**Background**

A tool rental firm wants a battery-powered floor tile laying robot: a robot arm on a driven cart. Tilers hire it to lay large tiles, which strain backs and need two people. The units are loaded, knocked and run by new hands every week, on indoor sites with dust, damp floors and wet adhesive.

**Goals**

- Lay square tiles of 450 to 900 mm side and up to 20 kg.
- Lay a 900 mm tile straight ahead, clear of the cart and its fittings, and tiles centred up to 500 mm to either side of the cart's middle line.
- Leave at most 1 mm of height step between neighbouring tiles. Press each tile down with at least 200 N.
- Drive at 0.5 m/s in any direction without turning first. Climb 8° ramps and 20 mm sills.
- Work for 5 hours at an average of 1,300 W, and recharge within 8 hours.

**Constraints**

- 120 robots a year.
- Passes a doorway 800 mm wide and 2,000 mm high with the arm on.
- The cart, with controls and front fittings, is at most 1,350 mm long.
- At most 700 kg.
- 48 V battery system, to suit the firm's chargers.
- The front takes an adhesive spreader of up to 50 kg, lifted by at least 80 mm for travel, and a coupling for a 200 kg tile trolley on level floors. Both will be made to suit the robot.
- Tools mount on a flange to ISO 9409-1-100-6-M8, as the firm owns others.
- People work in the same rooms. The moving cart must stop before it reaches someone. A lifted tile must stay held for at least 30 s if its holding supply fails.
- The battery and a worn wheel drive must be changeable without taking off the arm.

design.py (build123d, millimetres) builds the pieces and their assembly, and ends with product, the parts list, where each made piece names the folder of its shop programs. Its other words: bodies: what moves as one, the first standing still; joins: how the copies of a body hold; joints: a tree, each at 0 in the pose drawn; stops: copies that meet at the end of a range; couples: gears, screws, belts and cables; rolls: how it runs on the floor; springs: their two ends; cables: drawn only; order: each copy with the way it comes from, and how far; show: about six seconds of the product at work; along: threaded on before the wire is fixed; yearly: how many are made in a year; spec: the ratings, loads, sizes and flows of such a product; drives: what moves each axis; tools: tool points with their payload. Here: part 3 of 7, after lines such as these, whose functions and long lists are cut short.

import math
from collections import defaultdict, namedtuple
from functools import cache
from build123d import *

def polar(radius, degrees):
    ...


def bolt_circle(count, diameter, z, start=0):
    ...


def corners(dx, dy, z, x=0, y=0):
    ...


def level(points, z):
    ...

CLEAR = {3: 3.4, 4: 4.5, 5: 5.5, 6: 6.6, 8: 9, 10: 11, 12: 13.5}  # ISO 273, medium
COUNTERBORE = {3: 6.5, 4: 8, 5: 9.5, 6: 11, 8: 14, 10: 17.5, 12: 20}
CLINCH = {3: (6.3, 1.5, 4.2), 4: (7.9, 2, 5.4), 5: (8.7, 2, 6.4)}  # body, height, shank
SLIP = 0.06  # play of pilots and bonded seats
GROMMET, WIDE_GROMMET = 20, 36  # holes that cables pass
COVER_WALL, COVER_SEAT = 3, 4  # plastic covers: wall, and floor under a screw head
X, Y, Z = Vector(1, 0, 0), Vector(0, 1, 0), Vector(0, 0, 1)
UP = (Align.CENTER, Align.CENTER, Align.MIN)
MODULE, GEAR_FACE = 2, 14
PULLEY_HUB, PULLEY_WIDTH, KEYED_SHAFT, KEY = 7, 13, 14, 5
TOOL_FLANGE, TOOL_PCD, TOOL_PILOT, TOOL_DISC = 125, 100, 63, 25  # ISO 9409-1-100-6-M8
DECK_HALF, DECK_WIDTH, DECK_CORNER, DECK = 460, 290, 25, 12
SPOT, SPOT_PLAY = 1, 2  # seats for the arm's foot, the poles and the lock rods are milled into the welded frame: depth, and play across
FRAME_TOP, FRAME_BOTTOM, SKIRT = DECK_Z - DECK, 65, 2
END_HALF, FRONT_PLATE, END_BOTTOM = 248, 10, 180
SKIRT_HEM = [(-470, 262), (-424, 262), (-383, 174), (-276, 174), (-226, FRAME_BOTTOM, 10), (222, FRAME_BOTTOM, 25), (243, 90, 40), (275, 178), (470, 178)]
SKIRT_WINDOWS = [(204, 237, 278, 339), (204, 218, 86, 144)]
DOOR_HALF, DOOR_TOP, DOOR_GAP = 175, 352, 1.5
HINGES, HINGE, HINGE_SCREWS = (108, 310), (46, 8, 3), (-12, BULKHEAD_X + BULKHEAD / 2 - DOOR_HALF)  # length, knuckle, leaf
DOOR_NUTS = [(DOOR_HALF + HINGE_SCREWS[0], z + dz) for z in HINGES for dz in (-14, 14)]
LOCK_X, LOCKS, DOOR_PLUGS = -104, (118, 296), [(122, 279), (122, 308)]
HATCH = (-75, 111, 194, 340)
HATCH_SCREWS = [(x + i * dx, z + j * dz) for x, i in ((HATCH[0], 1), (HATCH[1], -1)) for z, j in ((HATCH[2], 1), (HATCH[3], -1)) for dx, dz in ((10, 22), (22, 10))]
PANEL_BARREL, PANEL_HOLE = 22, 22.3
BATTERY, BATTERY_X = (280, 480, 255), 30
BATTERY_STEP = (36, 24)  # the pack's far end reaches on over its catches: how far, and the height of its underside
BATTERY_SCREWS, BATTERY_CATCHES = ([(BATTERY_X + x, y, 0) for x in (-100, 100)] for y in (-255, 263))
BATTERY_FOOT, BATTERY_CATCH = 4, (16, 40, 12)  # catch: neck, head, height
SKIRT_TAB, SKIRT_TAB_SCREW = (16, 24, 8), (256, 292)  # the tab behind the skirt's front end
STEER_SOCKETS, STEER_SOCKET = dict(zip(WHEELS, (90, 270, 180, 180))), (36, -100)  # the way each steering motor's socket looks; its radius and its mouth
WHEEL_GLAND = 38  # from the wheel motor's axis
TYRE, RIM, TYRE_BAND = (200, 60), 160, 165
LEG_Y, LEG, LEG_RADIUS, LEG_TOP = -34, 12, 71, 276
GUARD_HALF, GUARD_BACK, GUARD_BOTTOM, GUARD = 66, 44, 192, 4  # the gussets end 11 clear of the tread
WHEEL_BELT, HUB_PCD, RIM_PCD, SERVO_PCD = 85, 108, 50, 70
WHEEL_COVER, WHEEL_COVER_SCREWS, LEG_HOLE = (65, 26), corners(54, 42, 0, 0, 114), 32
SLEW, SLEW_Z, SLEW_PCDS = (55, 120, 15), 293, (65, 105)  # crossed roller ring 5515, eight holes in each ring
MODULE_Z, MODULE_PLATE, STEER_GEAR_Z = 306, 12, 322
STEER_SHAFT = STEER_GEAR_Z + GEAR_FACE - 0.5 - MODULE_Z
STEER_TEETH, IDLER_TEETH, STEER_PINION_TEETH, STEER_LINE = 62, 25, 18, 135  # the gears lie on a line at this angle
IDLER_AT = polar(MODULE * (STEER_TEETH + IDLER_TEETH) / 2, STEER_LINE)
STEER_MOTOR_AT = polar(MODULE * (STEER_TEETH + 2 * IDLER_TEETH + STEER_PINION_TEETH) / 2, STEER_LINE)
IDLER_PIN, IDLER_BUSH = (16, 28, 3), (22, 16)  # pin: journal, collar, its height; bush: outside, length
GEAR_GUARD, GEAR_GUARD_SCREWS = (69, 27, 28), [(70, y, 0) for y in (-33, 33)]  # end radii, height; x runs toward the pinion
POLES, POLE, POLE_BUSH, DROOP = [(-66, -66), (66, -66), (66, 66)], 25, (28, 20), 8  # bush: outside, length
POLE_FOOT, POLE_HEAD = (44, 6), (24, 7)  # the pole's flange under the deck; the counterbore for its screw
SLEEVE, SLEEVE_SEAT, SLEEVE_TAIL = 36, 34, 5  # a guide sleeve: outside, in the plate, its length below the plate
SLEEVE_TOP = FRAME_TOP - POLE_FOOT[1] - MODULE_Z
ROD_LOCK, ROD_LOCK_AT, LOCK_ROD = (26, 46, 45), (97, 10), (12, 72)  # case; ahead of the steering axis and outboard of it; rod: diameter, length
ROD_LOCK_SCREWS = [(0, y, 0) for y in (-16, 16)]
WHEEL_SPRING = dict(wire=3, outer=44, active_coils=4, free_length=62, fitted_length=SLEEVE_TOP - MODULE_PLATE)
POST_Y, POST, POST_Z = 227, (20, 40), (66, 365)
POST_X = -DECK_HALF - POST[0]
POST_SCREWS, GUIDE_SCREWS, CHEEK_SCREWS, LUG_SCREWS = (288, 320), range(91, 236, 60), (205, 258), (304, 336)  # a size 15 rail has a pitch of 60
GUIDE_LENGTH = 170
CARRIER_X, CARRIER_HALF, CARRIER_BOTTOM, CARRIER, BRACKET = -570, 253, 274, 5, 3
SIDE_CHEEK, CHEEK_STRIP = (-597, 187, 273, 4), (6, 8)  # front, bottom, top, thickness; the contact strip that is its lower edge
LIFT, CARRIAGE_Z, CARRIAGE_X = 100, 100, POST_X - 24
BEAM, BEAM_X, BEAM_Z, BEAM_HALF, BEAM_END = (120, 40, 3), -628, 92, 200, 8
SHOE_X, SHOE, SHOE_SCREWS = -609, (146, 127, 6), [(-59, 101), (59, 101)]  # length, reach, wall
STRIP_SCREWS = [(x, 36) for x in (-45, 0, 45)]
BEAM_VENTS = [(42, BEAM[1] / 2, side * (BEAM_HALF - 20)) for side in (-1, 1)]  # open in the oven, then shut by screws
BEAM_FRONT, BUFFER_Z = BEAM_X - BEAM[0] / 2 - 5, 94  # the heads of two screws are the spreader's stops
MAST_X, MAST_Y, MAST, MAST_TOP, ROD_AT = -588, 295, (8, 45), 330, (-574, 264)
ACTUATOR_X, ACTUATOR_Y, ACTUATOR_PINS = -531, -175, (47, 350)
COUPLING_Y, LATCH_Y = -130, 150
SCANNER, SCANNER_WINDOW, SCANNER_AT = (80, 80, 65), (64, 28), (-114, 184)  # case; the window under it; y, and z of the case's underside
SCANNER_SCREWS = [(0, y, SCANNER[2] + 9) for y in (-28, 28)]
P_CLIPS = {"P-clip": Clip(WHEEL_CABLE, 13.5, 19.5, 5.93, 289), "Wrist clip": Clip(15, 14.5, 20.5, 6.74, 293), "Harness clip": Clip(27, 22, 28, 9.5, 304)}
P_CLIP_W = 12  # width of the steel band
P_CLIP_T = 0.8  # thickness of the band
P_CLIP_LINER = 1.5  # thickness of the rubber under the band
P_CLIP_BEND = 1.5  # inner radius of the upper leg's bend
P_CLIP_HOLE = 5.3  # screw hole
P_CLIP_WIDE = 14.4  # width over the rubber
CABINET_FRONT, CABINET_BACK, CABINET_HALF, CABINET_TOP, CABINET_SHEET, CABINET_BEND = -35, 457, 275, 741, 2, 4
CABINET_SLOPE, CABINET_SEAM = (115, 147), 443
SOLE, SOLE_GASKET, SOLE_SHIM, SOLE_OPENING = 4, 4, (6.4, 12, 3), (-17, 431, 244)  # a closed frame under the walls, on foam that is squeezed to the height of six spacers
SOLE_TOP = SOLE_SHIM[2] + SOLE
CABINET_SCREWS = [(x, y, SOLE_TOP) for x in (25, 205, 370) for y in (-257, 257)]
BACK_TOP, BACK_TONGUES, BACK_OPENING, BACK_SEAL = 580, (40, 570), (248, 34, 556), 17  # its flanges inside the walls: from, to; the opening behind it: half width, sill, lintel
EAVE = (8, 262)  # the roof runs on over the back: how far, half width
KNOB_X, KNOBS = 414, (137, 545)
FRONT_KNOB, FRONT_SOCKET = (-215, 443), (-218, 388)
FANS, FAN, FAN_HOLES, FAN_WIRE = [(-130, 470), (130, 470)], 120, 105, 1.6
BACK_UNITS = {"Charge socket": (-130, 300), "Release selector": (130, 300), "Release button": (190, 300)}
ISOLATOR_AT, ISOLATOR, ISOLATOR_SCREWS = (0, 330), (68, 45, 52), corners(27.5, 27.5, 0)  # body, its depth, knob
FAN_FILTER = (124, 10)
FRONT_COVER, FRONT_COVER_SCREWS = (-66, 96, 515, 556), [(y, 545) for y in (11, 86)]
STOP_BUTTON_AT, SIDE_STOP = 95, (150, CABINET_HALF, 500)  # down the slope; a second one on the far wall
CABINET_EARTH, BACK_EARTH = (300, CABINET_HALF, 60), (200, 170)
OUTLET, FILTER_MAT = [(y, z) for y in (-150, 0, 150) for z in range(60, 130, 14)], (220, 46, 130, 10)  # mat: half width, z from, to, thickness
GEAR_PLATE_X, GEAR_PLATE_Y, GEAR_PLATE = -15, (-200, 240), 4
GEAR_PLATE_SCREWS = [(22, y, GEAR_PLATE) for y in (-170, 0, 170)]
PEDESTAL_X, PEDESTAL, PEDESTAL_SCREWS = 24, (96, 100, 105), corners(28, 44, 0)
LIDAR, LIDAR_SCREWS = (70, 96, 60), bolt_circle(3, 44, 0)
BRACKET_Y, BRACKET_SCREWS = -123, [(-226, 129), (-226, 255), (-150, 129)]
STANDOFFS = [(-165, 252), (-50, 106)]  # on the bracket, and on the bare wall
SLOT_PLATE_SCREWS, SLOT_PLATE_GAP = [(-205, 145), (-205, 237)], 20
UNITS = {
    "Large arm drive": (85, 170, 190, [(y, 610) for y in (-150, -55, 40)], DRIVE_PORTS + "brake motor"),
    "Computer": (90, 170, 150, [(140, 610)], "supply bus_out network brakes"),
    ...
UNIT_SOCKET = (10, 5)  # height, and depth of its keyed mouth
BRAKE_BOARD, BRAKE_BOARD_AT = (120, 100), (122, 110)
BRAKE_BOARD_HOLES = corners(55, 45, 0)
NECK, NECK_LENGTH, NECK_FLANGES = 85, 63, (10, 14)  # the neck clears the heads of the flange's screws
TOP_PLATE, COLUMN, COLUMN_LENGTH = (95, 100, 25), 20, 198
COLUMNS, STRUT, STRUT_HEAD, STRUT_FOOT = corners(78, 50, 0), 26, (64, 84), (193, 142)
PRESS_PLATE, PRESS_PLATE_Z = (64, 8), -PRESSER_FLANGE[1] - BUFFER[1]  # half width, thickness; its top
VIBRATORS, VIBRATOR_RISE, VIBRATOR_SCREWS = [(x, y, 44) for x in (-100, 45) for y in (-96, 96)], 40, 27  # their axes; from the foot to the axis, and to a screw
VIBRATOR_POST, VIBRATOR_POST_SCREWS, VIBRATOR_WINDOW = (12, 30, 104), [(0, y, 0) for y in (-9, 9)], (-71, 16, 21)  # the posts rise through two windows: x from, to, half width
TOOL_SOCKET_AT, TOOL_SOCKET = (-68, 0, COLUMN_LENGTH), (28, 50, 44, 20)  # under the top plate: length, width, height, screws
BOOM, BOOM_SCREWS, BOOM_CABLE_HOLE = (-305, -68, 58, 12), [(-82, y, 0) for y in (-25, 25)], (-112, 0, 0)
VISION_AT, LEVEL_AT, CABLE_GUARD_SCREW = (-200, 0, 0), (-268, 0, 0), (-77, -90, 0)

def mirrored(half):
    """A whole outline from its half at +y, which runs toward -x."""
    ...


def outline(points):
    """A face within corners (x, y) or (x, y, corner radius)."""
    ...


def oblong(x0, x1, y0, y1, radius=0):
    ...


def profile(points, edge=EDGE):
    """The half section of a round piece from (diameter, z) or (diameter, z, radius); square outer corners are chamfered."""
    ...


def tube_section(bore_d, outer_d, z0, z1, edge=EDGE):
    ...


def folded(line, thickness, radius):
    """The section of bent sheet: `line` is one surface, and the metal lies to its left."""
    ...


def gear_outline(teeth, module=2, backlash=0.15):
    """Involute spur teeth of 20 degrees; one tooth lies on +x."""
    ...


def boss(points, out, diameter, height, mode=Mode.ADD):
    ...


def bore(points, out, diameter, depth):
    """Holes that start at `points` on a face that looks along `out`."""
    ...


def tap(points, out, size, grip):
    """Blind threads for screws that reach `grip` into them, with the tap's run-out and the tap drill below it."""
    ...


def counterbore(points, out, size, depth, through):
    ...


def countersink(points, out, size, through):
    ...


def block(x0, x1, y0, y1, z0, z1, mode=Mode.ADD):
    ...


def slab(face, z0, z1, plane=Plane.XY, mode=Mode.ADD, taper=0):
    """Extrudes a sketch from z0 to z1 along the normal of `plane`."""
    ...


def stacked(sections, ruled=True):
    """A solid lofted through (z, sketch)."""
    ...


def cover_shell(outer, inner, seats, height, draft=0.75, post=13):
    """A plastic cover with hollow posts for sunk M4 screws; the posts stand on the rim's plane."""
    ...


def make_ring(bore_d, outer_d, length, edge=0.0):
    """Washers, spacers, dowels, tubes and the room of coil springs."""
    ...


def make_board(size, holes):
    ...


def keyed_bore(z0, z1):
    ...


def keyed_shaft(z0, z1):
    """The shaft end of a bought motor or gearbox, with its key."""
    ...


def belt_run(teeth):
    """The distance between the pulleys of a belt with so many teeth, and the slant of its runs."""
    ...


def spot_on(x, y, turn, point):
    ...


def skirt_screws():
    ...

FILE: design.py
def make_skirt(side):
    """y = 0 is the outer face; `side` is -1 on the near side, which has the door."""
    back, top = -side * (DECK_WIDTH - END_HALF - 1), FRAME_TOP - 0.5
    wrap = [(-DECK_HALF, back), (-DECK_HALF, 0), (DECK_HALF, 0), (DECK_HALF, back)][::-side]
    with BuildPart() as skirt:
        slab(folded(wrap, SKIRT, DECK_CORNER - SKIRT), FRAME_BOTTOM, top)
        slab(outline([*SKIRT_HEM, (470, top + 1), (-470, top + 1)]), -60, 60, Plane.XZ, Mode.INTERSECT)
        for x0, x1, z0, z1 in SKIRT_WINDOWS:
            for end in (-1, 1):
                slab(oblong(end * x0, end * x1, z0, z1, 1.5), -5, 5, Plane.XZ, Mode.SUBTRACT)
        bore([(x, 0, z) for x, z in skirt_screws()], Y * side, CLEAR[4], SKIRT)
        bore([(-DECK_HALF, side * (SKIRT_TAB_SCREW[0] - DECK_WIDTH), SKIRT_TAB_SCREW[1])], -X, CLEAR[4], SKIRT)
        if side < 0:
            block(-DOOR_HALF, DOOR_HALF, -5, 5, 0, DOOR_TOP, Mode.SUBTRACT)
            bore([(DOOR_HALF + HINGE_SCREWS[1], 0, z + dz) for z in HINGES for dz in (-14, 14)], -Y, CLEAR[4], SKIRT)
    return skirt.part


def make_near_skirt():
    return make_skirt(-1)


def make_far_skirt():
    return make_skirt(1)


def make_door():
    half = DOOR_HALF - DOOR_GAP
    with BuildPart() as door:
        slab(oblong(-half, half, FRAME_BOTTOM, DOOR_TOP - DOOR_GAP, 2), 0, SKIRT)
        slab(oblong(HATCH[0] + 30, HATCH[1] - 30, HATCH[2] + 20, HATCH[3] - 20, 10), 0, SKIRT, mode=Mode.SUBTRACT)  # to the battery's plug
        bore([(LOCK_X, z, SKIRT) for z in LOCKS], Z, PANEL_HOLE, SKIRT)
        bore(level(DOOR_PLUGS, SKIRT), Z, 12.5, SKIRT)
        bore(level(HATCH_SCREWS, SKIRT), Z, CLINCH[3][2], SKIRT)
        bore(level(DOOR_NUTS, SKIRT), Z, CLINCH[4][2], SKIRT)
    return door.part


def make_hatch():
    with BuildPart() as hatch:
        slab(oblong(*HATCH, 14), 0, SKIRT)
        bore(level(HATCH_SCREWS, SKIRT), Z, CLEAR[3], SKIRT)
    return hatch.part


def make_hinge_leaf(fixed):
    """The pin lies along y; z = 0 is the face that the leaves lie on."""
    length, knuckle, thick = HINGE
    screw, half = HINGE_SCREWS[fixed], length / 2
    with BuildPart() as leaf:
        slab(oblong(*sorted((math.copysign(knuckle / 2 + 0.3, screw), screw + math.copysign(6, screw))), -half, half, 2), 0, thick)
        for y0, y1 in ((-half, -8.2), (8.2, half)) if fixed else ((-8, 8),):
            boss([(0, y0, knuckle / 2 + 0.5)], Y, knuckle, y1 - y0)
            block(0, math.copysign(knuckle, screw), y0, y1, 0.8, thick)
        boss([(0, -half, knuckle / 2 + 0.5)], Y, 4 if fixed else 4.1, length, Mode.ADD if fixed else Mode.SUBTRACT)
        bore([(screw, y, thick) for y in (-14, 14)], Z, CLEAR[4], thick)
    return leaf.part

def panel_part(outside, depth, socket=0):
    """A unit that a ring nut holds in a 22 mm hole; z = 0 is the panel's face."""
    with BuildPart() as part:
        revolve(profile([(socket, -depth), (PANEL_BARREL, -depth), (PANEL_BARREL, 0), *outside, (socket, outside[-1][1])], 0.6), Axis.Z)
    return part.part


def make_lock_body():
    return panel_part([(33, 0), (31, 4)], 14, 16.2)


def make_lock_plug():
    with BuildPart() as plug:
        revolve(profile([(0, -14.2), (16, -14.2), (16, 3), (0, 3)], 0), Axis.Z)
        block(-4, 4, -4, 4, -17.2, -14)
        block(-1, 1, -5, 5, 0, 3, Mode.SUBTRACT)
        bore([(0, 0, -17.2)], -Z, 4, 10)
    return plug.part


def make_lock_cam():
    reach = DOOR_HALF + LOCK_X + 9
    with BuildPart() as cam:
        slab(folded([(10, -14.2), (-40, -14.2), (-52, -2.2), (-reach, -2.2)], 3, 2), -10, 10, Plane.XZ)
        block(-4.05, 4.05, -4.05, 4.05, -20, -10, Mode.SUBTRACT)
    return cam.part


def make_door_plug():
    with BuildPart() as plug:
        revolve(profile([(10.4, 0), (10.4, -8), (11.8, -8), (13.3, -SKIRT - 1), (12.3, -SKIRT - 0.1), (12.3, 0), (17, 0), (16, 3), (0, 3.5), (0, 0)], 0), Axis.Z)
        with Locations((0, 0, -8)), PolarLocations(0, 2, 0, 180):  # slits between the four barbs
            Box(16, 2, 7.5, align=UP, mode=Mode.SUBTRACT)
    return plug.part


def make_p_clip_band(name):
    end = P_CLIPS[name].end
    r, b = P_CLIPS[name].d / 2 + P_CLIP_LINER + P_CLIP_T / 2, P_CLIP_BEND + P_CLIP_T / 2  # to the middle of the band: the loop, the upper leg's bend
    zl, zu = r + P_CLIP_T / 2, 1.5 * P_CLIP_T + 0.2
    fall = math.asin((zl - zu - b) / (r + b))
    xb = (r + b) * math.cos(fall)
    deg = math.degrees(fall)
    with BuildPart() as band:
        with BuildLine(Plane.XZ) as path:
            Line((end, P_CLIP_T / 2), (0, P_CLIP_T / 2))
            CenterArc((0, zl), r, -90, -270 - deg)
            CenterArc((xb, zu + b), b, 180 - deg, 90 + deg)
            Line((xb, zu), (end, zu))
        with BuildSketch(Plane(origin=(end, 0, P_CLIP_T / 2), x_dir=(0, 1, 0), z_dir=(-1, 0, 0))):
            Rectangle(P_CLIP_W, P_CLIP_T)
        sweep(path=path.line)
        with Locations((P_CLIPS[name].screw, 0)):
            Cylinder(P_CLIP_HOLE / 2, 10, mode=Mode.SUBTRACT)
        fillet(band.edges().filter_by(Axis.Z).group_by(Axis.X)[-1], 0.4 * P_CLIP_W)  # the legs' rounded ends
    return band.part


def make_p_clip_liner(name):
    r = P_CLIPS[name].d / 2 + P_CLIP_LINER  # the band's inside
    zl = r + P_CLIP_T
    with BuildPart() as liner:
        with BuildSketch(Plane.YZ) as channel:  # a channel that grips the band's edges
            with Locations((0, (P_CLIP_T + P_CLIP_LINER - 0.8) / 2)):
                Rectangle(P_CLIP_WIDE, P_CLIP_T + P_CLIP_LINER + 0.8)
            with Locations((0, P_CLIP_T / 2)):
                Rectangle(P_CLIP_W + 0.1, P_CLIP_T + 0.1, mode=Mode.SUBTRACT)
            with Locations((0, -0.5)):
                Rectangle(P_CLIP_W - 4, 1.2, mode=Mode.SUBTRACT)
        extrude(amount=P_CLIPS[name].run)
        revolve(channel.sketch, axis=Axis((0, 0, zl), (0, 1, 0)), revolution_arc=P_CLIPS[name].arc)
        split(bisect_by=Plane.XY)  # the screw presses the lips flat on the face below
    return liner.part


def make_deck_edging():
    """Flush with the deck, so that water runs off."""
    ring = lambda out: oblong(-DECK_HALF - out, DECK_HALF + out, -DECK_WIDTH - out, DECK_WIDTH + out, DECK_CORNER + out)
    with BuildPart() as edging:
        add(stacked([(0, ring(4)), (3, ring(8)), (DECK - 3, ring(8)), (DECK, ring(4))]))
        with Locations(*[(-DECK_HALF - 6, y, 12) for y in (-165, 215)]):
            Sphere(12)  # end pieces of the front's contact strip
        slab(ring(0), -5, 30, mode=Mode.SUBTRACT)
    return edging.part


def make_battery():
    (length, width, height), (reach, under) = BATTERY, BATTERY_STEP
    with BuildPart() as pack:
        slab(oblong(-length / 2, length / 2, -width / 2, width / 2 + reach, 8), 0, height)
        block(-length / 2, length / 2, width / 2, width / 2 + reach, 0, under, Mode.SUBTRACT)
        slab(oblong(-120, 120, -width / 2 - 28, width / 2 + 14, 6), 0, BATTERY_FOOT)
        bore([(x - BATTERY_X, y, BATTERY_FOOT) for x, y, _ in BATTERY_SCREWS], Z, CLEAR[8], BATTERY_FOOT)
        block(-40, 20, -width / 2 - 16, -width / 2, 175, 215)  # keyed plug socket
    return pack.part


def make_battery_catch():
    """The battery's far foot slides under two of these, so that it is changed through the door."""
    (neck, head, height), under = BATTERY_CATCH, BATTERY_FOOT + 0.5
    with BuildPart() as catch:
        revolve(profile([(0, 0), (neck, 0), (neck, under), (head - 8, under), (head, under + 2), (head, height), (0, height)]), Axis.Z)
        bore([(0, 0, height)], Z, CLEAR[8], height)
    return catch.part


# ======== Wheel modules


def wheel_motor_y():
    return belt_run(WHEEL_BELT)[0]


def make_wheel_leg():
    """The axle is at the origin, y runs up and z outward."""
    top = LEG_TOP - TYRE[0] / 2
    with BuildPart() as leg:
        slab(outline([(-LEG_RADIUS, top, 4), (-LEG_RADIUS, -LEG_RADIUS, LEG_RADIUS), (LEG_RADIUS, -LEG_RADIUS, LEG_RADIUS), (LEG_RADIUS, top, 4)]), 0, LEG)
        bore([(0, 0, LEG)], Z, 80, LEG)
        bore([(0, wheel_motor_y(), LEG)], Z, 53, LEG)
        bore(bolt_circle(6, HUB_PCD, LEG), Z, CLEAR[5], LEG)
        bore([(x, y + wheel_motor_y(), LEG) for x, y, _ in bolt_circle(4, SERVO_PCD, 0, 45)], Z, 7.5, LEG)  # wide, so that the belt can be tightened
        bore(level(WHEEL_COVER_SCREWS, LEG), Z, 4, LEG)
        tap([(-LEG_RADIUS, LEG_HOLE, LEG / 2)], -X, 4, 6)  # the fork hangs by it to be coated
    return leg.part


def make_wheel_guard():
    """A gusset before and behind the wheel motor; x runs along the axle and y up."""
    with BuildPart() as guard:
        slab(outline([(LEG_Y, GUARD_BOTTOM), (GUARD_BACK, GUARD_BOTTOM, 6), (GUARD_BACK, LEG_TOP), (LEG_Y, LEG_TOP)]), 0, GUARD)
    return guard.part


def make_turntable():
    with BuildPart() as table:
        slab(outline([(GUARD_HALF, LEG_Y - LEG, 6), (GUARD_HALF, GUARD_BACK, 2), (-GUARD_HALF, GUARD_BACK, 2), (-GUARD_HALF, LEG_Y - LEG, 6)]), 0, LEG)
        bore([(0, 0, LEG)], Z, SLEW[0] - 5, LEG)
        bore(bolt_circle(8, SLEW_PCDS[0], LEG), Z, 5, LEG)
    return table.part


def make_slewing_spacer():
    high = SLEW_Z - LEG_TOP - LEG
    with BuildPart() as spacer:
        revolve(profile([(40, -4), (SLEW[0] - 5 - SLIP, -4), (SLEW[0] - 5 - SLIP, 0), (79, 0), (79, high), (SLEW[0] - SLIP, high), (SLEW[0] - SLIP, high + 4), (40, high + 4)]), Axis.Z)
        bore(bolt_circle(8, SLEW_PCDS[0], high), Z, CLEAR[5], high)
    return spacer.part


def make_slewing_ring(outer):
    with BuildPart() as ring:
        revolve(tube_section(*((85.4, SLEW[1] - SLIP) if outer else (SLEW[0], 85)), 0, SLEW[2]), Axis.Z)
        bore(bolt_circle(8, SLEW_PCDS[outer], 0), -Z, CLEAR[5], SLEW[2])
        if outer:
            bore(bolt_circle(8, SLEW_PCDS[1], 0), -Z, COUNTERBORE[5], 5.5)
    return ring.part


def steer_motor_screws(z):
    return [(STEER_MOTOR_AT[0] + x, STEER_MOTOR_AT[1] + y, z) for x, y, _ in bolt_circle(4, 52, 0, STEER_LINE)]


def lock_seats():
    """A near module has its lock on the first, a far one on the second."""
    ahead, outboard = ROD_LOCK_AT
    return [Pos(-ahead, -outboard), Pos(outboard, ahead) * Rot(0, 0, 90)]


def lock_screws(seat):
    return [tuple((seat * Pos(*p)).position) for p in ROD_LOCK_SCREWS]


def make_module_plate():
    half = [(90, 90, 20), (-30, 122, 30), (-122, 122, 22)]
    with BuildPart() as plate:
        slab(outline([(90, -90, 20), *half, *[(-y, -x, r) for x, y, r in half[1::-1]]]), 0, MODULE_PLATE)
        bore([(0, 0, 0)], -Z, 88, MODULE_PLATE)
        bore([(0, 0, 0)], -Z, SLEW[1], SLEW_Z + SLEW[2] - MODULE_Z)
        bore(bolt_circle(8, SLEW_PCDS[1], 0), -Z, 5, MODULE_PLATE)
        bore(level(POLES, 0), -Z, SLEEVE_SEAT, MODULE_PLATE)
        bore([(*IDLER_AT, 0)], -Z, 10, MODULE_PLATE)
        bore([(*STEER_MOTOR_AT, 0)], -Z, 40, MODULE_PLATE)
        countersink(steer_motor_screws(MODULE_PLATE), Z, 5, MODULE_PLATE)
        bore([(*spot_on(0, 0, STEER_LINE, p), 0) for p in GEAR_GUARD_SCREWS], -Z, 4, MODULE_PLATE)
        for seat in lock_seats():
            bore([seat.position], -Z, LOCK_ROD[0] + 2, MODULE_PLATE)
            bore(lock_screws(seat), -Z, CLEAR[6], MODULE_PLATE)
    return plate.part


def make_steering_gear():
    hub = SLEW_Z + SLEW[2] - STEER_GEAR_Z
    with BuildPart() as gear:
        slab(gear_outline(STEER_TEETH), 0, GEAR_FACE)
        revolve(profile([(0, hub - 4), (SLEW[0] - SLIP, hub - 4), (SLEW[0] - SLIP, hub), (79, hub), (79, 0), (0, 0)], 0), Axis.Z)
        bore([(0, 0, GEAR_FACE)], Z, 40, GEAR_FACE - hub + 4)
        counterbore(bolt_circle(8, SLEW_PCDS[0], GEAR_FACE), Z, 5, 7, GEAR_FACE - hub)
    return gear.part


def make_idler_gear():
    with BuildPart() as gear:
        slab(gear_outline(IDLER_TEETH), 0, GEAR_FACE)
        bore([(0, 0, GEAR_FACE)], Z, IDLER_BUSH[0], GEAR_FACE)
    return gear.part


def make_steering_pinion():
    with BuildPart() as gear:
        slab(gear_outline(STEER_PINION_TEETH), 0, GEAR_FACE)
        keyed_bore(0, GEAR_FACE)
    return gear.part


IDLER_PIN_LENGTH = IDLER_PIN[2] + IDLER_BUSH[1] + 0.3


def make_idler_pin():
    journal, collar, high = IDLER_PIN
    with BuildPart() as pin:
        revolve(profile([(0, 0), (collar, 0), (collar, high), (journal - 0.06, high), (journal - 0.06, IDLER_PIN_LENGTH), (0, IDLER_PIN_LENGTH)], 0.3), Axis.Z)
        bore([(0, 0, IDLER_PIN_LENGTH)], Z, 10.2, IDLER_PIN_LENGTH)
    return pin.part


def gear_guard_opening():
    """Where the wheel motor's cable comes down."""
    return Solid.make_cone(15.2, 15, COVER_WALL, Plane.XY.offset(GEAR_GUARD[2] - COVER_WALL))


def make_gear_guard():
    (large, small, height), centres = GEAR_GUARD, math.hypot(*STEER_MOTOR_AT)
    slant = math.asin((large - small) / centres)
    ends = lambda inset: [(centres + small - inset, (small - inset) * math.tan(math.pi / 4 - slant / 2), small - inset), (inset - large, (large - inset) * math.tan(math.pi / 4 + slant / 2), large - inset)]
    plan = lambda inset: outline(mirrored(ends(inset)))
    with BuildPart() as guard:
        add(cover_shell(stacked([(0, plan(0)), (height - 1.5, plan(0.6)), (height, plan(2))]), stacked([(-1, plan(2.4)), (height - COVER_WALL, plan(3))]), GEAR_GUARD_SCREWS, height))
        add(gear_guard_opening(), mode=Mode.SUBTRACT)
    return guard.part


def make_steering_motor_case():
    radius, mouth = STEER_SOCKET
    with BuildPart() as case:
        revolve(profile([(0, -165), (52, -165), (52, -135), (57, -135), (57, -62), (60, -62), (60, 0), (40 - SLIP, 0), (40 - SLIP, 3), (KEYED_SHAFT + 0.2, 3), (KEYED_SHAFT + 0.2, -30), (0, -30)]), Axis.Z)
        bore(bolt_circle(4, 52, 0, 45), Z, 5, 10)
        block(26, radius + 7, -9, 9, mouth - 24, mouth)  # angled socket
        bore([(radius, 0, mouth)], Z, 11, 5)
    return case.part


def make_steering_motor_shaft():
    shoulder = STEER_GEAR_Z - MODULE_Z
    with BuildPart() as shaft:
        add(make_keyed_output(STEER_SHAFT))
        boss([(0, 0, 4)], Z, KEYED_SHAFT + 6, shoulder - 4.01)
        tap([(0, 0, STEER_SHAFT)], Z, 5, 10)  # centre hole, DIN 332 D
    return shaft.part


def make_keyed_output(length):
    with BuildPart() as shaft:
        keyed_shaft(-29.8, length)
    return shaft.part


def make_wheel_motor_case():
    with BuildPart() as case:
        slab(oblong(-30, 30, -30, 30, 4), -92, 0)
        slab(oblong(-28, 28, -28, 28, 10), -122, -92)  # brake and encoder
        boss([(0, 0, LEG_Y)], Y, 20, WHEEL_GLAND)  # its lead leaves on the steering axis, and is plugged at the drive
        bore([(0, WHEEL_GLAND, LEG_Y)], Y, 12, 5)
        boss([(0, 0, 0)], Z, 50 - SLIP, 3)
        bore([(0, 0, 3)], Z, KEYED_SHAFT + 0.2, 33)
        bore(bolt_circle(4, SERVO_PCD, 0, 45), Z, 5, 10)
    return case.part


def make_hub_gear_case():
    with BuildPart() as case:
        revolve(profile([(KEYED_SHAFT + 0.2, 10), (80 - SLIP, 10), (80 - SLIP, 0), (118, 0), (118, -9), (90, -9), (90, -42), (63.3, -42), (63.3, -20), (KEYED_SHAFT + 0.2, -20)]), Axis.Z)
        bore(bolt_circle(6, HUB_PCD, 0), Z, 5, 9)
    return case.part


def make_hub_gear_output():
    with BuildPart() as output:
        revolve(profile([(0, -30), (KEYED_SHAFT + 0.2, -30), (KEYED_SHAFT + 0.2, -20.2), (63 - SLIP, -20.2), (63 - SLIP, -48), (0, -48)]), Axis.Z)
        bore(bolt_circle(6, RIM_PCD, -48), -Z, 6, 13)
    return output.part


def make_wheel_rim():
    """z runs inward from the tyre's outer face."""
    width = TYRE[1]
    with BuildPart() as rim:
        revolve(profile([(RIM - 16, 0), (RIM - 0.15, 0), (RIM - 0.15, width), (RIM - 16, width), (RIM - 16, 54), (30, 54), (30, 44), (63, 44), (63, 41), (RIM - 16, 41)], 0.8), Axis.Z)
        bore(bolt_circle(6, RIM_PCD, 54), Z, CLEAR[6], 10)
    return rim.part


def make_tyre():
    diameter, width = TYRE
    with BuildPart() as tyre:
        revolve(profile([(TYRE_BAND, 0), (diameter, 0, 9), (diameter, width, 9), (TYRE_BAND, width)], 0), Axis.Z)
        for z, start in ((0, 10), (width - 21, 0.01)):  # tread
            with Locations((0, 0, z)), PolarLocations(diameter / 2, 18, start):
                Box(6, 4, 21, align=UP, mode=Mode.SUBTRACT)
    return tyre.part


def make_wheel_cover():
    (radius, depth), top = WHEEL_COVER, LEG_TOP - TYRE[0] / 2 - 2
    plan = lambda inset: outline([(inset - radius, top - inset, 8 - inset), (inset - radius, inset - radius, radius - inset), (radius - inset, inset - radius, radius - inset), (radius - inset, top - inset, 8 - inset)])
    return cover_shell(stacked([(0, plan(0)), (depth - 1.5, plan(0.6)), (depth, plan(2))]), stacked([(-1, plan(COVER_WALL)), (depth - COVER_WALL, plan(COVER_WALL + 0.6))]), WHEEL_COVER_SCREWS, depth)


POLE_END = MODULE_Z - SLEEVE_TAIL - DROOP - FRAME_TOP


def make_guide_pole():
    """z = 0 is the deck's underside."""
    foot, thick = POLE_FOOT
    with BuildPart() as pole:
        revolve(profile([(0, POLE_END), (POLE - 0.08, POLE_END), (POLE - 0.08, -thick, 1), (foot, -thick), (foot, SPOT), (0, SPOT)], 0.8), Axis.Z)
        tap([(0, 0, POLE_END)], -Z, 8, 10)
        tap([(0, 0, SPOT)], Z, 12, 15 + SPOT)
        for side in (-1, 1):  # spanner flats
            block(side * 20.5, side * foot, -12, 12, -thick, SPOT, Mode.SUBTRACT)
    return pole.part


def make_lock_rod():
    """z = 0 is the deck's underside."""
    diameter, length = LOCK_ROD
    with BuildPart() as rod:
        revolve(profile([(0, -length), (diameter, -length), (diameter, SPOT), (6.2, SPOT), (6.2, SPOT + 2.5), (8, SPOT + 2.5), (8, DECK), (0, DECK)], 0.7), Axis.Z)
        for side in (-1, 1):  # spanner flats
            block(side * 5, side * diameter, -diameter, diameter, -length, 6 - length, Mode.SUBTRACT)
    return rod.part


def make_rod_lock():
    """Its jaws float 0.5 in the case, so that they find the rod."""
    length, width, height = ROD_LOCK
    with BuildPart() as lock:
        slab(oblong(-length / 2, length / 2, -width / 2, width / 2, 4), 0, height)
        bore([(0, 0, height)], Z, LOCK_ROD[0] + 0.3, height)
        bore(ROD_LOCK_SCREWS, -Z, 6, 12)
    return lock.part


def make_guide_sleeve():
    """z = 0 is the module plate's underside; a bush sits in each end."""
    with BuildPart() as sleeve:
        revolve(profile([(POLE_BUSH[0], -SLEEVE_TAIL), (SLEEVE_SEAT - SLIP, -SLEEVE_TAIL), (SLEEVE_SEAT - SLIP, MODULE_PLATE), (SLEEVE, MODULE_PLATE), (SLEEVE, SLEEVE_TOP), (POLE_BUSH[0], SLEEVE_TOP)]), Axis.Z)
    return sleeve.part


def make_coil(spring):
    return make_ring(spring["outer"] - 2 * spring["wire"], spring["outer"], spring["fitted_length"])


def make_wheel_spring():
    return make_coil(WHEEL_SPRING)


# ======== Front fixture


def make_post(side):
    """x = 0 is the front face."""
    (deep, wide), (z0, z1) = POST, POST_Z
    with BuildPart() as post:
        block(0, deep, -wide / 2, wide / 2, z0, z1)
        bore([(0, 0, z) for z in POST_SCREWS], -X, CLEAR[8], deep)
        tap([(0, 0, z) for z in GUIDE_SCREWS], -X, 4, 8)
        tap([(deep / 2, side * wide / 2, z) for z in CHEEK_SCREWS], Y * side, 6, 8)
        tap([(deep / 2, 0, z1)], Z, 6, 11)
        if side < 0:
            tap([(deep / 2, wide / 2, z) for z in LUG_SCREWS], Y, 8, 10)
    return post.part


def make_near_post():
    return make_post(-1)


def make_far_post():
    return make_post(1)


def make_guide_rail():
    with BuildPart() as rail:
        slab(outline(mirrored([(15, 7.5), (11, 7.5), (9, 6), (7, 7.5), (0, 7.5)])), POST_Z[0], POST_Z[0] + GUIDE_LENGTH)
        counterbore([(15, 0, z) for z in GUIDE_SCREWS], X, 4, 6, 15)
    return rail.part


def make_guide_carriage():
    with BuildPart() as carriage:
        block(4.3, 24, -17, 17, -28, 28)
        slab(outline(mirrored([(15.1, 7.6), (11, 7.6), (9, 6.1), (7, 7.6), (0, 7.6)])), -28, 28, mode=Mode.SUBTRACT)
        bore([(24, y, z) for y, z, _ in corners(13, 13, 0)], X, 4, 6)
    return carriage.part


def coupling_screws():
    return [(0, COUPLING_Y + y, 286) for y in (-8, 8)], [(0, LATCH_Y - 22, z) for z in (292, 342)]


def make_carrier():
    """x = 0 is the front face."""
    top, half, t = POST_Z[1] + CARRIER, CARRIER_HALF, CARRIER
    relief = 2 * t + 2
    with BuildPart() as hood:
        slab(folded([(-DECK_HALF - 2 - CARRIER_X, top), (0, top), (0, top - 2 * relief)], t, t), relief - half, half - relief, Plane.XZ)
        slab(folded([(60, half), (0, half), (0, -half), (60, -half)], t, t), CARRIER_BOTTOM, top - relief)
        bore([(POST_X + POST[0] / 2 - CARRIER_X, side * POST_Y, top) for side in (-1, 1)], Z, CLEAR[6], t)
        bore(coupling_screws()[0], -X, CLEAR[5], t)
        bore(coupling_screws()[1], -X, 5, t)
    return hood.part


def make_near_cheek():
    front, z0, z1, t = SIDE_CHEEK
    with BuildPart() as cheek:
        slab(outline([(front - POST_X, z0), (POST[0] - 2, z0), (POST[0] - 2, z1, 5), (front - POST_X, z1, 5)]), 0, t)
        bore([(POST[0] / 2, z, t) for z in CHEEK_SCREWS], Z, CLEAR[6], t)
        bore([(-42, 226, t)], Z, 8.5, t)
        slab(oblong(-62, -36, 194, 206, 6), 0, t, mode=Mode.SUBTRACT)
    return cheek.part


def far_cheek_line():
    front, _, _, t = SIDE_CHEEK
    return [(front - t - POST_X, 88), (front - t - POST_X, 0), (POST[0] - 2, 0)]


def make_far_cheek():
    _, z0, z1, t = SIDE_CHEEK
    with BuildPart() as cheek:
        slab(folded(far_cheek_line(), t, t), z0, z1)
        bore([(POST[0] / 2, 0, z) for z in CHEEK_SCREWS], -Y, CLEAR[6], t)
        slab(oblong(-100, -48, 192, 206, 7), -t, 0, Plane.XZ, Mode.SUBTRACT)
    return cheek.part


def make_cheek_strip(side):
    """It stops the lift when anything lies between the rising shoe and the cheek; y = 0 is the post's outer face."""
    (front, bottom, _, t), (wide, high) = SIDE_CHEEK, CHEEK_STRIP
    with BuildPart() as strip:
        slab(folded(far_cheek_line(), wide, 2 * t - wide) if side > 0 else oblong(front - POST_X, POST[0] - 2, -wide, 0), bottom - high, bottom)
        chamfer(strip.edges().group_by(Axis.Z)[0], 1.5)
    return strip.part


def make_scanner():
    """It hangs upside down, and sweeps the floor 165 above it: over the lowered beam, and under the raised one. x = 0 is the front plate."""
    (deep, wide, high), (window, drop) = SCANNER, SCANNER_WINDOW
    with BuildPart() as scanner:
        slab(oblong(-deep, 0, -wide / 2, wide / 2, 10), 0, high)
        block(-4, 0, 4 - wide / 2, wide / 2 - 4, high - 20, high + 18)
        with Locations((-deep / 2, 0, -drop)):
            Cone(window / 2 - 6, window / 2, drop, align=UP)
        bore(SCANNER_SCREWS, X, CLEAR[5], 4)
    return scanner.part


def make_coupling_block():
    with BuildPart() as lump:
        block(-45, 0, -15, 15, 250, 295)
        tap([(0, y - COUPLING_Y, z) for _, y, z in coupling_screws()[0]], X, 5, 9)
        tap([(-45, 0, 270)], -X, 10, 16)
    return lump.part


def make_coupling_pin():
    with BuildPart() as pin:
        revolve(profile([(0, -16), (10, -16), (10, -3), (7.6, -3), (7.6, 0), (22, 0), (22, 8), (16, 8), (16, 45), (10, 88), (0, 88)]), Axis.Z)
    return pin.part


def make_latch_lug():
    with BuildPart() as lug:
        slab(folded([(0, -34), (0, 0), (-53, 0)], BRACKET, BRACKET), 276, 362)
        bore([(0, y - LATCH_Y, z) for _, y, z in coupling_screws()[1]], X, CLEAR[5], BRACKET)
    return lug.part


def make_crossbeam():
    wide, high, wall = BEAM
    with BuildPart() as beam:
        slab(oblong(-wide / 2, wide / 2, -high / 2, high / 2, 2 * wall), -BEAM_HALF, BEAM_HALF)
        slab(oblong(wall - wide / 2, wide / 2 - wall, wall - high / 2, high / 2 - wall, wall), -BEAM_HALF, BEAM_HALF, mode=Mode.SUBTRACT)
        bore(BEAM_VENTS, Y, 4, wall)
    return beam.part


def make_beam_end():
    """The origin is under the shoe's middle; y runs up."""
    rear, front, pin = CARRIAGE_X - BEAM_END - SHOE_X, BEAM_FRONT - SHOE_X, ACTUATOR_X - SHOE_X
    with BuildPart() as end:
        slab(outline([(front, 66, 4), (pin - 18, 66, 5), (pin - 12, 33, 9), (pin + 14, 33, 10), (rear, 66), (rear, 117), (front, 117, 4)]), 0, BEAM_END)
        bore(level(SHOE_SCREWS, BEAM_END), Z, 6, BEAM_END)
        bore([(pin, ACTUATOR_PINS[0], BEAM_END)], Z, 8, BEAM_END)
        tap([(front, BUFFER_Z, BEAM_END / 2)], -X, 4, 8)
    return end.part


def make_carriage_plate():
    with BuildPart() as plate:
        slab(oblong(BEAM_HALF - POST_Y, 18, -30, 26, 2), 0, BEAM_END)
        bore(corners(13, 13, BEAM_END), Z, CLEAR[4], BEAM_END)
    return plate.part


def shoe_section():
    """x runs outward from the beam's end and y up: the outline, and the hollow in it."""
    _, reach, wall = SHOE
    return ([(0, 6, 1), (reach, 6, 2), (reach, 53, 2), (wall, 86, 2), (wall, 112, 1), (0, 112, 1)],
            [(wall, 6 + wall, 2), (reach - wall, 6 + wall, 2), (reach - wall, 49, 2), (wall, 80, 2)])


def mast_screws(z):
    return [(MAST_X, MAST_Y - 13, z), (MAST_X, MAST_Y + 13, z), (*ROD_AT, z)]


def make_shoe():
    length, reach, wall = SHOE
    with BuildPart() as shoe:
        slab(outline(shoe_section()[0]), -length / 2, length / 2, Plane.YZ)
        slab(outline(shoe_section()[1]), -length / 2, length / 2, Plane.YZ, Mode.SUBTRACT)
        slab(oblong(-46, 46, 42, 114, 7), 42, 100, mode=Mode.SUBTRACT)
        bore([(x, 0, z) for x, z in SHOE_SCREWS], -Y, CLEAR[6], wall)
        for y, out in ((0, -Y), (reach, Y)):
            bore([(x, y, z) for x, z in STRIP_SCREWS], out, 4, wall)
        countersink([(x - SHOE_X, y - BEAM_HALF - BEAM_END, z) for x, y, z in mast_screws(6)], -Z, 4, wall)
    return shoe.part


def make_wear_strip():
    with BuildPart() as strip:
        slab(oblong(-57, 57, 25, 47, 2), 0, 2)
        bore(level(STRIP_SCREWS, 2), Z, CLEAR[4], 2)
    return strip.part


MAST_LENGTH = MAST_TOP - 6 - SHOE[2]


def make_mast():
    with BuildPart() as mast:
        block(-MAST[0] / 2, MAST[0] / 2, -MAST[1] / 2, MAST[1] / 2, 0, MAST_LENGTH)
        for z, out in ((0, -Z), (MAST_LENGTH, Z)):
            tap([(0, y, z) for y in (-13, 13)], out, 4, 10)
    return mast.part


def make_mast_rod():
    with BuildPart() as rod:
        Cylinder(7, MAST_LENGTH, align=UP)
        for z, out in ((0, -Z), (MAST_LENGTH, Z)):
            tap([(0, 0, z)], out, 4, 10)
    return rod.part


def make_mast_head():
    with BuildPart() as head:
        slab(outline([(-7, 23, 3), (-7, -24, 6), (4, -41, 6), (23, -41, 8), (23, -24, 8), (7, -8, 8), (7, 23, 3)]), 0, 4)
        bore([(x - MAST_X, y - MAST_Y, 4) for x, y, _ in mast_screws(0)], Z, CLEAR[4], 4)
    return head.part


def make_actuator_lug():
    """The actuator's upper pin is at the origin; y runs up."""
    post = POST_X + POST[0] / 2 - ACTUATOR_X
    with BuildPart() as lug:
        slab(outline([(-13, 14, 4), (-13, -15, 4), (post - 14, -15, 3), (post - 14, -58, 4), (post + 9, -58, 4), (post + 9, 14, 4)]), 0, 20)
        bore([(0, 0, 20)], Z, 8, 20)
        bore([(post, z - ACTUATOR_PINS[1], 20) for z in LUG_SCREWS], Z, CLEAR[8], 20)
    return lug.part


def make_actuator_case():
    """z = 0 is the upper pin; the rod's piston has the stroke and no more."""
    with BuildPart() as case:
        slab(oblong(-20, 46, -20, 20, 16), -62, -18)
        boss([(0, 0, -62)], -Z, 34, 108)
        boss([(31, 0, -62)], -Z, 28, 55)  # motor
        block(-9, 9, -12, 12, -18, 10)
        bore([(0, 12, 0)], Y, 8.1, 24)
        boss([(0, 0, -170)], Z, 20.1, 10, Mode.SUBTRACT)
        boss([(0, 0, -160)], Z, 25.2, LIFT + 10, Mode.SUBTRACT)
    return case.part


def make_actuator_rod():
    pin = ACTUATOR_PINS[0] - ACTUATOR_PINS[1]
    with BuildPart() as rod:
        boss([(0, 0, -160)], Z, 25, 10)
        boss([(0, 0, -160)], -Z, 20, -160 - pin - 12)
        block(-9, 9, -12, 12, pin - 10, pin + 12)
        bore([(0, 12, pin)], Y, 8.1, 24)
    return rod.part


# ======== Cabinet


def roof_line():
    return [(CABINET_BACK, CABINET_TOP - CABINET_SLOPE[1]), (CABINET_BACK - CABINET_SLOPE[0], CABINET_TOP), (CABINET_FRONT, CABINET_TOP)]


def stop_button_place():
    low, high = (Vector(x, 0, z) for x, z in roof_line()[:2])
    down = (low - high).normalized()
    return Plane(high + down * STOP_BUTTON_AT, x_dir=down, z_dir=down.cross(Y))


def make_cabinet_shell():
    t, r, half, front = CABINET_SHEET, CABINET_BEND, CABINET_HALF, CABINET_FRONT
    (x0, z0), (x1, z1), _ = roof_line()
    sink = t * math.hypot(*CABINET_SLOPE) / CABINET_SLOPE[1]
    with BuildPart() as shell:
        slab(folded([(x0, half), (front, half), (front, -half), (x0, -half)], t, r), SOLE_TOP, CABINET_TOP - t)
        slab(outline([(front - 1, 0), (CABINET_SEAM, 0), (CABINET_SEAM, BACK_TOP + 1), (x0 - sink, BACK_TOP + 1), (x0 - sink, z0), (x1 - sink + t * CABINET_SLOPE[0] / CABINET_SLOPE[1], z1 - t, r), (front - 1, z1 - t)]), -half - 1, half + 1, Plane.XZ, Mode.INTERSECT)
        for side in (-1, 1):
            bore([(KNOB_X, side * half, z) for z in KNOBS], Y * side, CLEAR[5], t)
        bore([(front, *p) for p in (FRONT_KNOB, FRONT_SOCKET)], -X, PANEL_HOLE, t)
        bore([(front, *p) for p in BRACKET_SCREWS + STANDOFFS + SLOT_PLATE_SCREWS + FRONT_COVER_SCREWS], -X, CLINCH[4][2], t)
        bore([SIDE_STOP], Y, PANEL_HOLE, t)
        bore([CABINET_EARTH], Y, 5, t)
    return shell.part


def sole_frame(thickness, hole):
    corner, (x0, x1, half) = CABINET_BEND + CABINET_SHEET, SOLE_OPENING
    with BuildPart() as sole:
        slab(outline(mirrored([(CABINET_SEAM, CABINET_HALF), (CABINET_FRONT, CABINET_HALF, corner)])), 0, thickness)
        slab(oblong(x0, x1, -half, half, 3), 0, thickness, mode=Mode.SUBTRACT)
        bore(level(CABINET_SCREWS, thickness), Z, hole, thickness)
    return sole.part


def make_cabinet_sole():
    return sole_frame(SOLE, CLEAR[6])


def make_cabinet_gasket():
    return sole_frame(SOLE_GASKET, SOLE_SHIM[1] + 0.4)


def make_cabinet_frame():
    """Sill, jambs and lintel for the back's seal; x runs across the cart and y up."""
    half, (low, high), (wide, sill, lintel) = CABINET_HALF - CABINET_SHEET, BACK_TONGUES, BACK_OPENING
    roof = CABINET_TOP - CABINET_SLOPE[1] + ((CABINET_BACK - CABINET_SEAM) * CABINET_SLOPE[1] - CABINET_SHEET * math.hypot(*CABINET_SLOPE)) / CABINET_SLOPE[0]
    with BuildPart() as jambs:
        slab(oblong(-half, half, SOLE_TOP, roof), 0, CABINET_SHEET)
        slab(oblong(-wide, wide, sill, lintel, 10), 0, CABINET_SHEET, mode=Mode.SUBTRACT)
        for side in (-1, 1):  # the back's flanges and their nuts pass here
            block(side * (half - 5), side * half, low - 1, high + 1, 0, CABINET_SHEET, Mode.SUBTRACT)
    return jambs.part


def make_back_seal():
    """As fitted: free, it is 18 high. z = 0 is the back's inner face."""
    half, high = CABINET_HALF - 2 * CABINET_SHEET, CABINET_BACK - CABINET_SHEET - CABINET_SEAM + 0.3
    plan = lambda inset: oblong(inset - half, half - inset, 12 + inset, BACK_TOP - 2 - inset, 20 - inset)
    with BuildPart() as seal:
        add(stacked([(0, plan(CABINET_BEND)), (CABINET_BEND, plan(0)), (high, plan(0))]))
        slab(plan(BACK_SEAL), 0, high, mode=Mode.SUBTRACT)
    return seal.part


def make_cabinet_roof():
    (x, z), *rest = roof_line()
    reach, half = EAVE
    with BuildPart() as roof:
        slab(folded(roof_line(), CABINET_SHEET, CABINET_BEND), -CABINET_HALF, CABINET_HALF, Plane.XZ)
        slab(folded([(x + reach, z - reach * CABINET_SLOPE[1] / CABINET_SLOPE[0]), *rest], CABINET_SHEET, CABINET_BEND), -half, half, Plane.XZ)
        bore([(PEDESTAL_X + x, y, CABINET_TOP) for x, y, _ in PEDESTAL_SCREWS], Z, CLEAR[4], CABINET_SHEET)
        bore([(PEDESTAL_X, 0, CABINET_TOP)], Z, GROMMET, CABINET_SHEET)
        bore([stop_button_place().origin], stop_button_place().z_dir, PANEL_HOLE, CABINET_SHEET)
    return roof.part

def fan_screws():
    return [p for y, z in FANS for p in corners(FAN_HOLES / 2, FAN_HOLES / 2, 0, y, z)]


def make_cabinet_back():
    """x = 0 is the outer face."""
    half, t = CABINET_HALF - CABINET_SHEET, CABINET_SHEET
    slots = [(y - w, y + w, z + dz - 4, z + dz + 4, 4) for y, z in FANS for dz, w in ((-42, 34), (-28, 46), (-14, 53), (0, 55), (14, 53), (28, 46), (42, 34))]
    slots += [(y - 60, y + 60, z - 4, z + 4, 4) for y, z in OUTLET]
    with BuildPart() as back:
        slab(folded([(-57, -half), (0, -half), (0, half), (-57, half)], t, CABINET_BEND), 3, BACK_TOP)
        for z0, z1 in ((0, BACK_TONGUES[0]), (BACK_TONGUES[1], BACK_TOP)):
            block(-60, CABINET_SEAM + 0.5 - CABINET_BACK, -half, half, z0, z1, Mode.SUBTRACT)
        extrude([Plane.YZ * oblong(*slot) for slot in slots], amount=t, dir=-X, mode=Mode.SUBTRACT)
        bore([(0, y, z) for y, z, _ in fan_screws()], X, CLEAR[4], t)
        bore([(0, *p) for p in BACK_UNITS.values()], X, PANEL_HOLE, t)
        bore([(0, *ISOLATOR_AT)], X, ISOLATOR[2] + 1, t)
        bore([(0, ISOLATOR_AT[0] + y, ISOLATOR_AT[1] + z) for y, z, _ in ISOLATOR_SCREWS], X, CLEAR[4], t)
        bore([(0, *BACK_EARTH)], X, 5, t)
        for side in (-1, 1):
            bore([(KNOB_X - CABINET_BACK, side * half, z) for z in KNOBS], Y * side, CLINCH[5][2], t)
    return back.part


def make_front_cover():
    with BuildPart() as cover:
        slab(oblong(*FRONT_COVER, 3), 0, CABINET_SHEET)
        bore(level(FRONT_COVER_SCREWS, CABINET_SHEET), Z, CLEAR[4], CABINET_SHEET)
    return cover.part


def make_fan_filter():
    size, thick = FAN_FILTER
    with BuildPart() as cassette:
        slab(oblong(-size / 2, size / 2, -size / 2, size / 2, 6), 0, thick)
        with Locations((0, 0, 0)), GridLocations(0, 11, 1, 9):  # louvres; the mat behind them is not drawn
            Box(FAN - 10, 7, thick, align=UP, mode=Mode.SUBTRACT)
        bore(corners(FAN_HOLES / 2, FAN_HOLES / 2, thick), Z, CLEAR[4], thick)
    return cassette.part


def make_filter_mat():
    half, z0, z1, thick = FILTER_MAT
    with BuildPart() as mat:
        block(-thick, 0, -half, half, z0, z1)
    return mat.part


def unit_screws(name):
    _, high, _, places, _ = UNITS[name]
    return [(y, z + dz) for y, z in places for dz in (-high / 2 - 7, high / 2 + 7)]


def make_gear_plate():
    t, top = GEAR_PLATE, CABINET_TOP - CABINET_SHEET
    board = [(BRAKE_BOARD_AT[0] + x, BRAKE_BOARD_AT[1] + y) for x, y, _ in BRAKE_BOARD_HOLES]
    with BuildPart() as plate:
        slab(folded([(70, top), (GEAR_PLATE_X, top), (GEAR_PLATE_X, 0), (40, 0)], t, t), -GEAR_PLATE_Y[1], -GEAR_PLATE_Y[0], Plane.XZ)
        bore(GEAR_PLATE_SCREWS, Z, CLEAR[6], t)
        bore([(PEDESTAL_X + x, y, top) for x, y, _ in PEDESTAL_SCREWS], Z, 4, t)
        bore([(PEDESTAL_X, 0, top)], Z, GROMMET, t)
        bore([(GEAR_PLATE_X, *p) for name in UNITS for p in unit_screws(name)], -X, 4, t)
        bore([(GEAR_PLATE_X, *p) for p in board], -X, 3, t)
    return plate.part


def unit_ports(name):
    """The middle of each socket on a unit's face."""
    wide, high, _, _, ports = UNITS[name]
    columns = 1 if wide < 30 else 2 if wide < 100 else 5
    rows = math.ceil(len(ports.split()) / columns)
    return {port: (wide * ((k % columns + 0.5) / columns - 0.5), high * (0.5 - (k // columns + 0.5) / rows)) for k, port in enumerate(ports.split())}


def make_unit(name):
    """A bought unit in a case, with two ears, ribs, and a keyed socket for each cable on its face."""
    (wide, high, deep, _, _), (proud, mouth) = UNITS[name], UNIT_SOCKET
    with BuildPart() as unit:
        block(-wide / 2, wide / 2, -high / 2, high / 2, 0, deep - proud)
        block(-10, 10, -high / 2 - 13, high / 2 + 13, 0, 3)
        bore([(0, y, 3) for y in (-high / 2 - 7, high / 2 + 7)], Z, CLEAR[4], 3)
        for x, y in unit_ports(name).values():
            block(x - 8, x + 8, y - 8, y + 8, deep - proud, deep)
            slab(outline([(x - 6.5, y - 6.5), (x + 6.5, y - 6.5), (x + 6.5, y + 3.5), (x + 3.5, y + 6.5), (x - 6.5, y + 6.5)]), deep - mouth, deep, mode=Mode.SUBTRACT)
        for z in range(12, deep // 2, 14):
            block(wide / 2 - 5, wide / 2, -high / 2, high / 2, z, z + 7, Mode.SUBTRACT)
    return unit.part


def make_brake_board():
    return make_board(BRAKE_BOARD, BRAKE_BOARD_HOLES)


def make_fan():
    with BuildPart() as fan:
        slab(oblong(-FAN / 2, FAN / 2, -FAN / 2, FAN / 2, 6), 0, 25)
        bore([(0, 0, 25)], Z, FAN - 4, 25)
        boss([(0, 0, 0)], Z, 44, 23)
        with Locations((0, 0, 0)), PolarLocations(40, 4, 45):
            Box(40, 5, 3, align=UP)
        with Locations((0, 0, 13)), PolarLocations(37, 7):
            Box(36, 26, 1.5, rotation=(30, 0, 0))
        bore(corners(FAN_HOLES / 2, FAN_HOLES / 2, 25), Z, 4, 25)
    return fan.part


def make_fan_guard():
    eyes = corners(FAN_HOLES / 2, FAN_HOLES / 2, 0)
    with BuildPart() as guard:
        with BuildSketch():
            for radius in range(57, 10, -9):
                Circle(radius + FAN_WIRE / 2)
                Circle(radius - FAN_WIRE / 2, mode=Mode.SUBTRACT)
            for turn in (45, -45):
                Rectangle(FAN_HOLES * math.sqrt(2), FAN_WIRE, rotation=turn)
        extrude(amount=FAN_WIRE)
        boss(eyes, Z, 8.5, FAN_WIRE)
        bore(eyes, -Z, 4.5, FAN_WIRE)
    return guard.part


def make_stop_button():
    return panel_part([(30, 0), (30, 10), (22, 10), (22, 18), (40, 20), (40, 27), (28, 32)], 45)


def make_rotary_switch(diameter):
    with BuildPart() as switch:
        add(panel_part([(diameter, 0), (diameter, 6), (diameter - 8, 8), (diameter - 10, 20)], 42))
        block(-3, 3, 2 - diameter / 2, diameter / 2 - 2, 8, 24)
    return switch.part


def make_push_button():
    return panel_part([(29, 0), (29, 8), (22, 8), (22, 10)], 42)


def make_isolator():
    """z = 0 is the panel's inner face."""
    size, depth, knob = ISOLATOR
    with BuildPart() as switch:
        slab(oblong(-size / 2, size / 2, -size / 2, size / 2, 5), -depth, 0)
        boss([(0, 0, 0)], Z, knob, 12)
        slab(oblong(-6, 6, 1 - knob / 2, knob / 2 - 1, 3), 12, 30)
        boss(beside([(0, 0, 0)], size / 4, z=-depth), -Z, 22, 20)  # two M10 studs under their boots
        bore(ISOLATOR_SCREWS, Z, 4, 12)
    return switch.part


def make_socket_cap():
    """Rubber, moulded 3% under the socket's rim."""
    with BuildPart() as cap:
        revolve(profile([(23.3, 5), (29, 5), (29, 11, 2), (0, 11), (0, 8), (23.3, 8)], 0), Axis.Z)
    return cap.part


def make_round_socket():
    with BuildPart() as socket:
        add(panel_part([(30, 0), (30, 4), (24, 5), (24, 8)], 22))
        bore([(0, 0, 8)], Z, 13, 6)
    return socket.part


def make_square_socket():
    with BuildPart() as socket:
        add(panel_part([(24, 0), (24, 3)], 30))
        slab(oblong(-18, 18, -14, 14, 2), 0, 4)
        block(-8, 8, -6, 6, -6, 4, Mode.SUBTRACT)
    return socket.part


def make_knob_screw():
    with BuildPart() as knob:
        revolve(profile([(0, -8), (5, -8), (5, 0), (19, 0), (19, 5, 2), (0, 6)], 0.4), Axis.Z)
        with BuildSketch(Plane.XY.offset(6)):  # it takes a key to open the cabinet
            RegularPolygon(2, 6, major_radius=False)
        extrude(amount=-3.5, mode=Mode.SUBTRACT)
    return knob.part


def make_lidar_pedestal():
    length, width, height = PEDESTAL
    plan = lambda inset: oblong(inset - length / 2, length / 2 - inset, inset - width / 2, width / 2 - inset, 4)
    with BuildPart() as pedestal:
        add(cover_shell(stacked([(0, plan(0)), (height - 4, plan(0)), (height, plan(4))]), stacked([(-1, plan(4)), (height - 6, plan(4))]), PEDESTAL_SCREWS, height, 0.1))
        bore(level(LIDAR_SCREWS, height), Z, CLEAR[4], 6)
        bore([(0, 0, height)], Z, 20, 6)
    return pedestal.part


def make_lidar():
    foot, top, height = LIDAR
    with BuildPart() as lidar:
        revolve(profile([(0, 0), (foot + 6, 0), (foot - 2, 5), (top, height - 18, 6), (top, height, 5), (0, height)], 0), Axis.Z)
        bore(LIDAR_SCREWS, -Z, 4, 9)
    return lidar.part


def make_harness_bracket():
    """x = 0 is the cabinet's front."""
    t = BRACKET
    with BuildPart() as bracket:
        slab(folded([(0, -234), (0, BRACKET_Y), (-185, BRACKET_Y)], t, t), 25, 263)
        slab(outline([(1, 121), (1, 263), (-27, 263, 4), (-27, 161, 10), (-172, 161, 4), (-172, 138, 4), (-135, 132, 6), (-182, 48, 4), (-165, 27, 4), (-105, 121, 12)]), 100, 240, Plane.XZ, Mode.INTERSECT)
        bore([(0, *p) for p in BRACKET_SCREWS + STANDOFFS[:1] + SLOT_PLATE_SCREWS], X, CLEAR[4], t)
    return bracket.part


def make_slot_plate():
    with BuildPart() as plate:
        slab(oblong(-218, -130, 137, 245, 4), 0, 2)
        slab(oblong(-184, -172, 153, 229, 2), 0, 2, mode=Mode.SUBTRACT)
        bore(level(SLOT_PLATE_SCREWS, 2), Z, CLEAR[4], 2)
    return plate.part


# ======== Gripper


def make_gripper_neck():
    """z runs down from the tool flange."""
    upper, lower = NECK_FLANGES[0], NECK_LENGTH - NECK_FLANGES[1]
    with BuildPart() as neck:
        revolve(profile([(44, -5), (TOOL_PILOT - SLIP, -5), (TOOL_PILOT - SLIP, 0), (TOOL_FLANGE, 0), (TOOL_FLANGE, upper), (NECK, upper), (NECK, lower), (TOOL_FLANGE - 3, lower), (TOOL_FLANGE - 3, NECK_LENGTH),
                         (56 - SLIP, NECK_LENGTH), (56 - SLIP, NECK_LENGTH + 4), (44, NECK_LENGTH + 4)]), Axis.Z)
        bore(bolt_circle(6, TOOL_PCD, 0), -Z, CLEAR[8], upper)
        bore([(*polar(TOOL_PCD / 2, 90), 0)], -Z, 8.05, upper)
        bore(bolt_circle(6, TOOL_PCD, NECK_LENGTH), Z, 13.5, NECK_FLANGES[1])  # the way to the flange's screws
        bore(bolt_circle(6, TOOL_PCD, NECK_LENGTH, 30), Z, 8, NECK_FLANGES[1])
    return neck.part


def make_top_plate():
    x, y, thick = TOP_PLATE
    with BuildPart() as plate:
        slab(oblong(-x, x, -y, y, 8), 0, thick)
        bore([(0, 0, thick)], Z, 56, thick)
        bore(bolt_circle(6, TOOL_PCD, thick, 30), Z, CLEAR[8], thick)
        counterbore(level(COLUMNS + corners(*STRUT_HEAD, 0), thick), Z, 6, 10, thick)
        tap(level(BOOM_SCREWS, thick), Z, 8, 13)
        tap(level([CABLE_GUARD_SCREW], thick), Z, 5, 9)
        tap(beside([TOOL_SOCKET_AT], 0, TOOL_SOCKET[3]), -Z, 4, 10)
    return plate.part


def make_column():
    with BuildPart() as column:
        Cylinder(COLUMN / 2, COLUMN_LENGTH, align=UP)
        for z, out in ((0, -Z), (COLUMN_LENGTH, Z)):
            tap([(0, 0, z)], out, 6, 10)
    return column.part


STRUT_RUN = math.dist(STRUT_HEAD, STRUT_FOOT)
STRUT_LENGTH, STRUT_LEAN = math.hypot(STRUT_RUN, COLUMN_LENGTH), math.degrees(math.atan2(STRUT_RUN, COLUMN_LENGTH))


def make_strut():
    """The bar lies along z; both ends are mitred, and tapped square to the mitre."""
    out = Vector(-math.sin(math.radians(STRUT_LEAN)), 0, math.cos(math.radians(STRUT_LEAN)))
    with BuildPart() as strut:
        Cylinder(STRUT / 2, STRUT_LENGTH + 2 * STRUT)
        for end in (-1, 1):
            split(bisect_by=Plane((0, 0, end * STRUT_LENGTH / 2), z_dir=out * -end))
            tap([(0, 0, end * STRUT_LENGTH / 2)], out * end, 6, 10)
    return strut.part


def beside(points, dx=0, dy=0, z=0):
    return [(x + side * dx, y + side * dy, z) for x, y, _ in points for side in (-1, 1)]


def vibrator_posts():
    """The foot of each post; its vibrator hangs on its +x face."""
    return [Pos(x - math.copysign(VIBRATOR_RISE + VIBRATOR_POST[0] / 2, x), y, PRESS_PLATE_Z) * Rot(0, 0, 180 * (x < 0)) for x, y, _ in VIBRATORS]


def vibrator_post_screws(z):
    return level([tuple((post * Pos(*p)).position) for post in vibrator_posts() for p in VIBRATOR_POST_SCREWS], z)


def vibrator_windows():
    x0, x1, half = VIBRATOR_WINDOW
    return [oblong(x0, x1, y - half, y + half, 9) for _, y, _ in VIBRATORS[:2]]
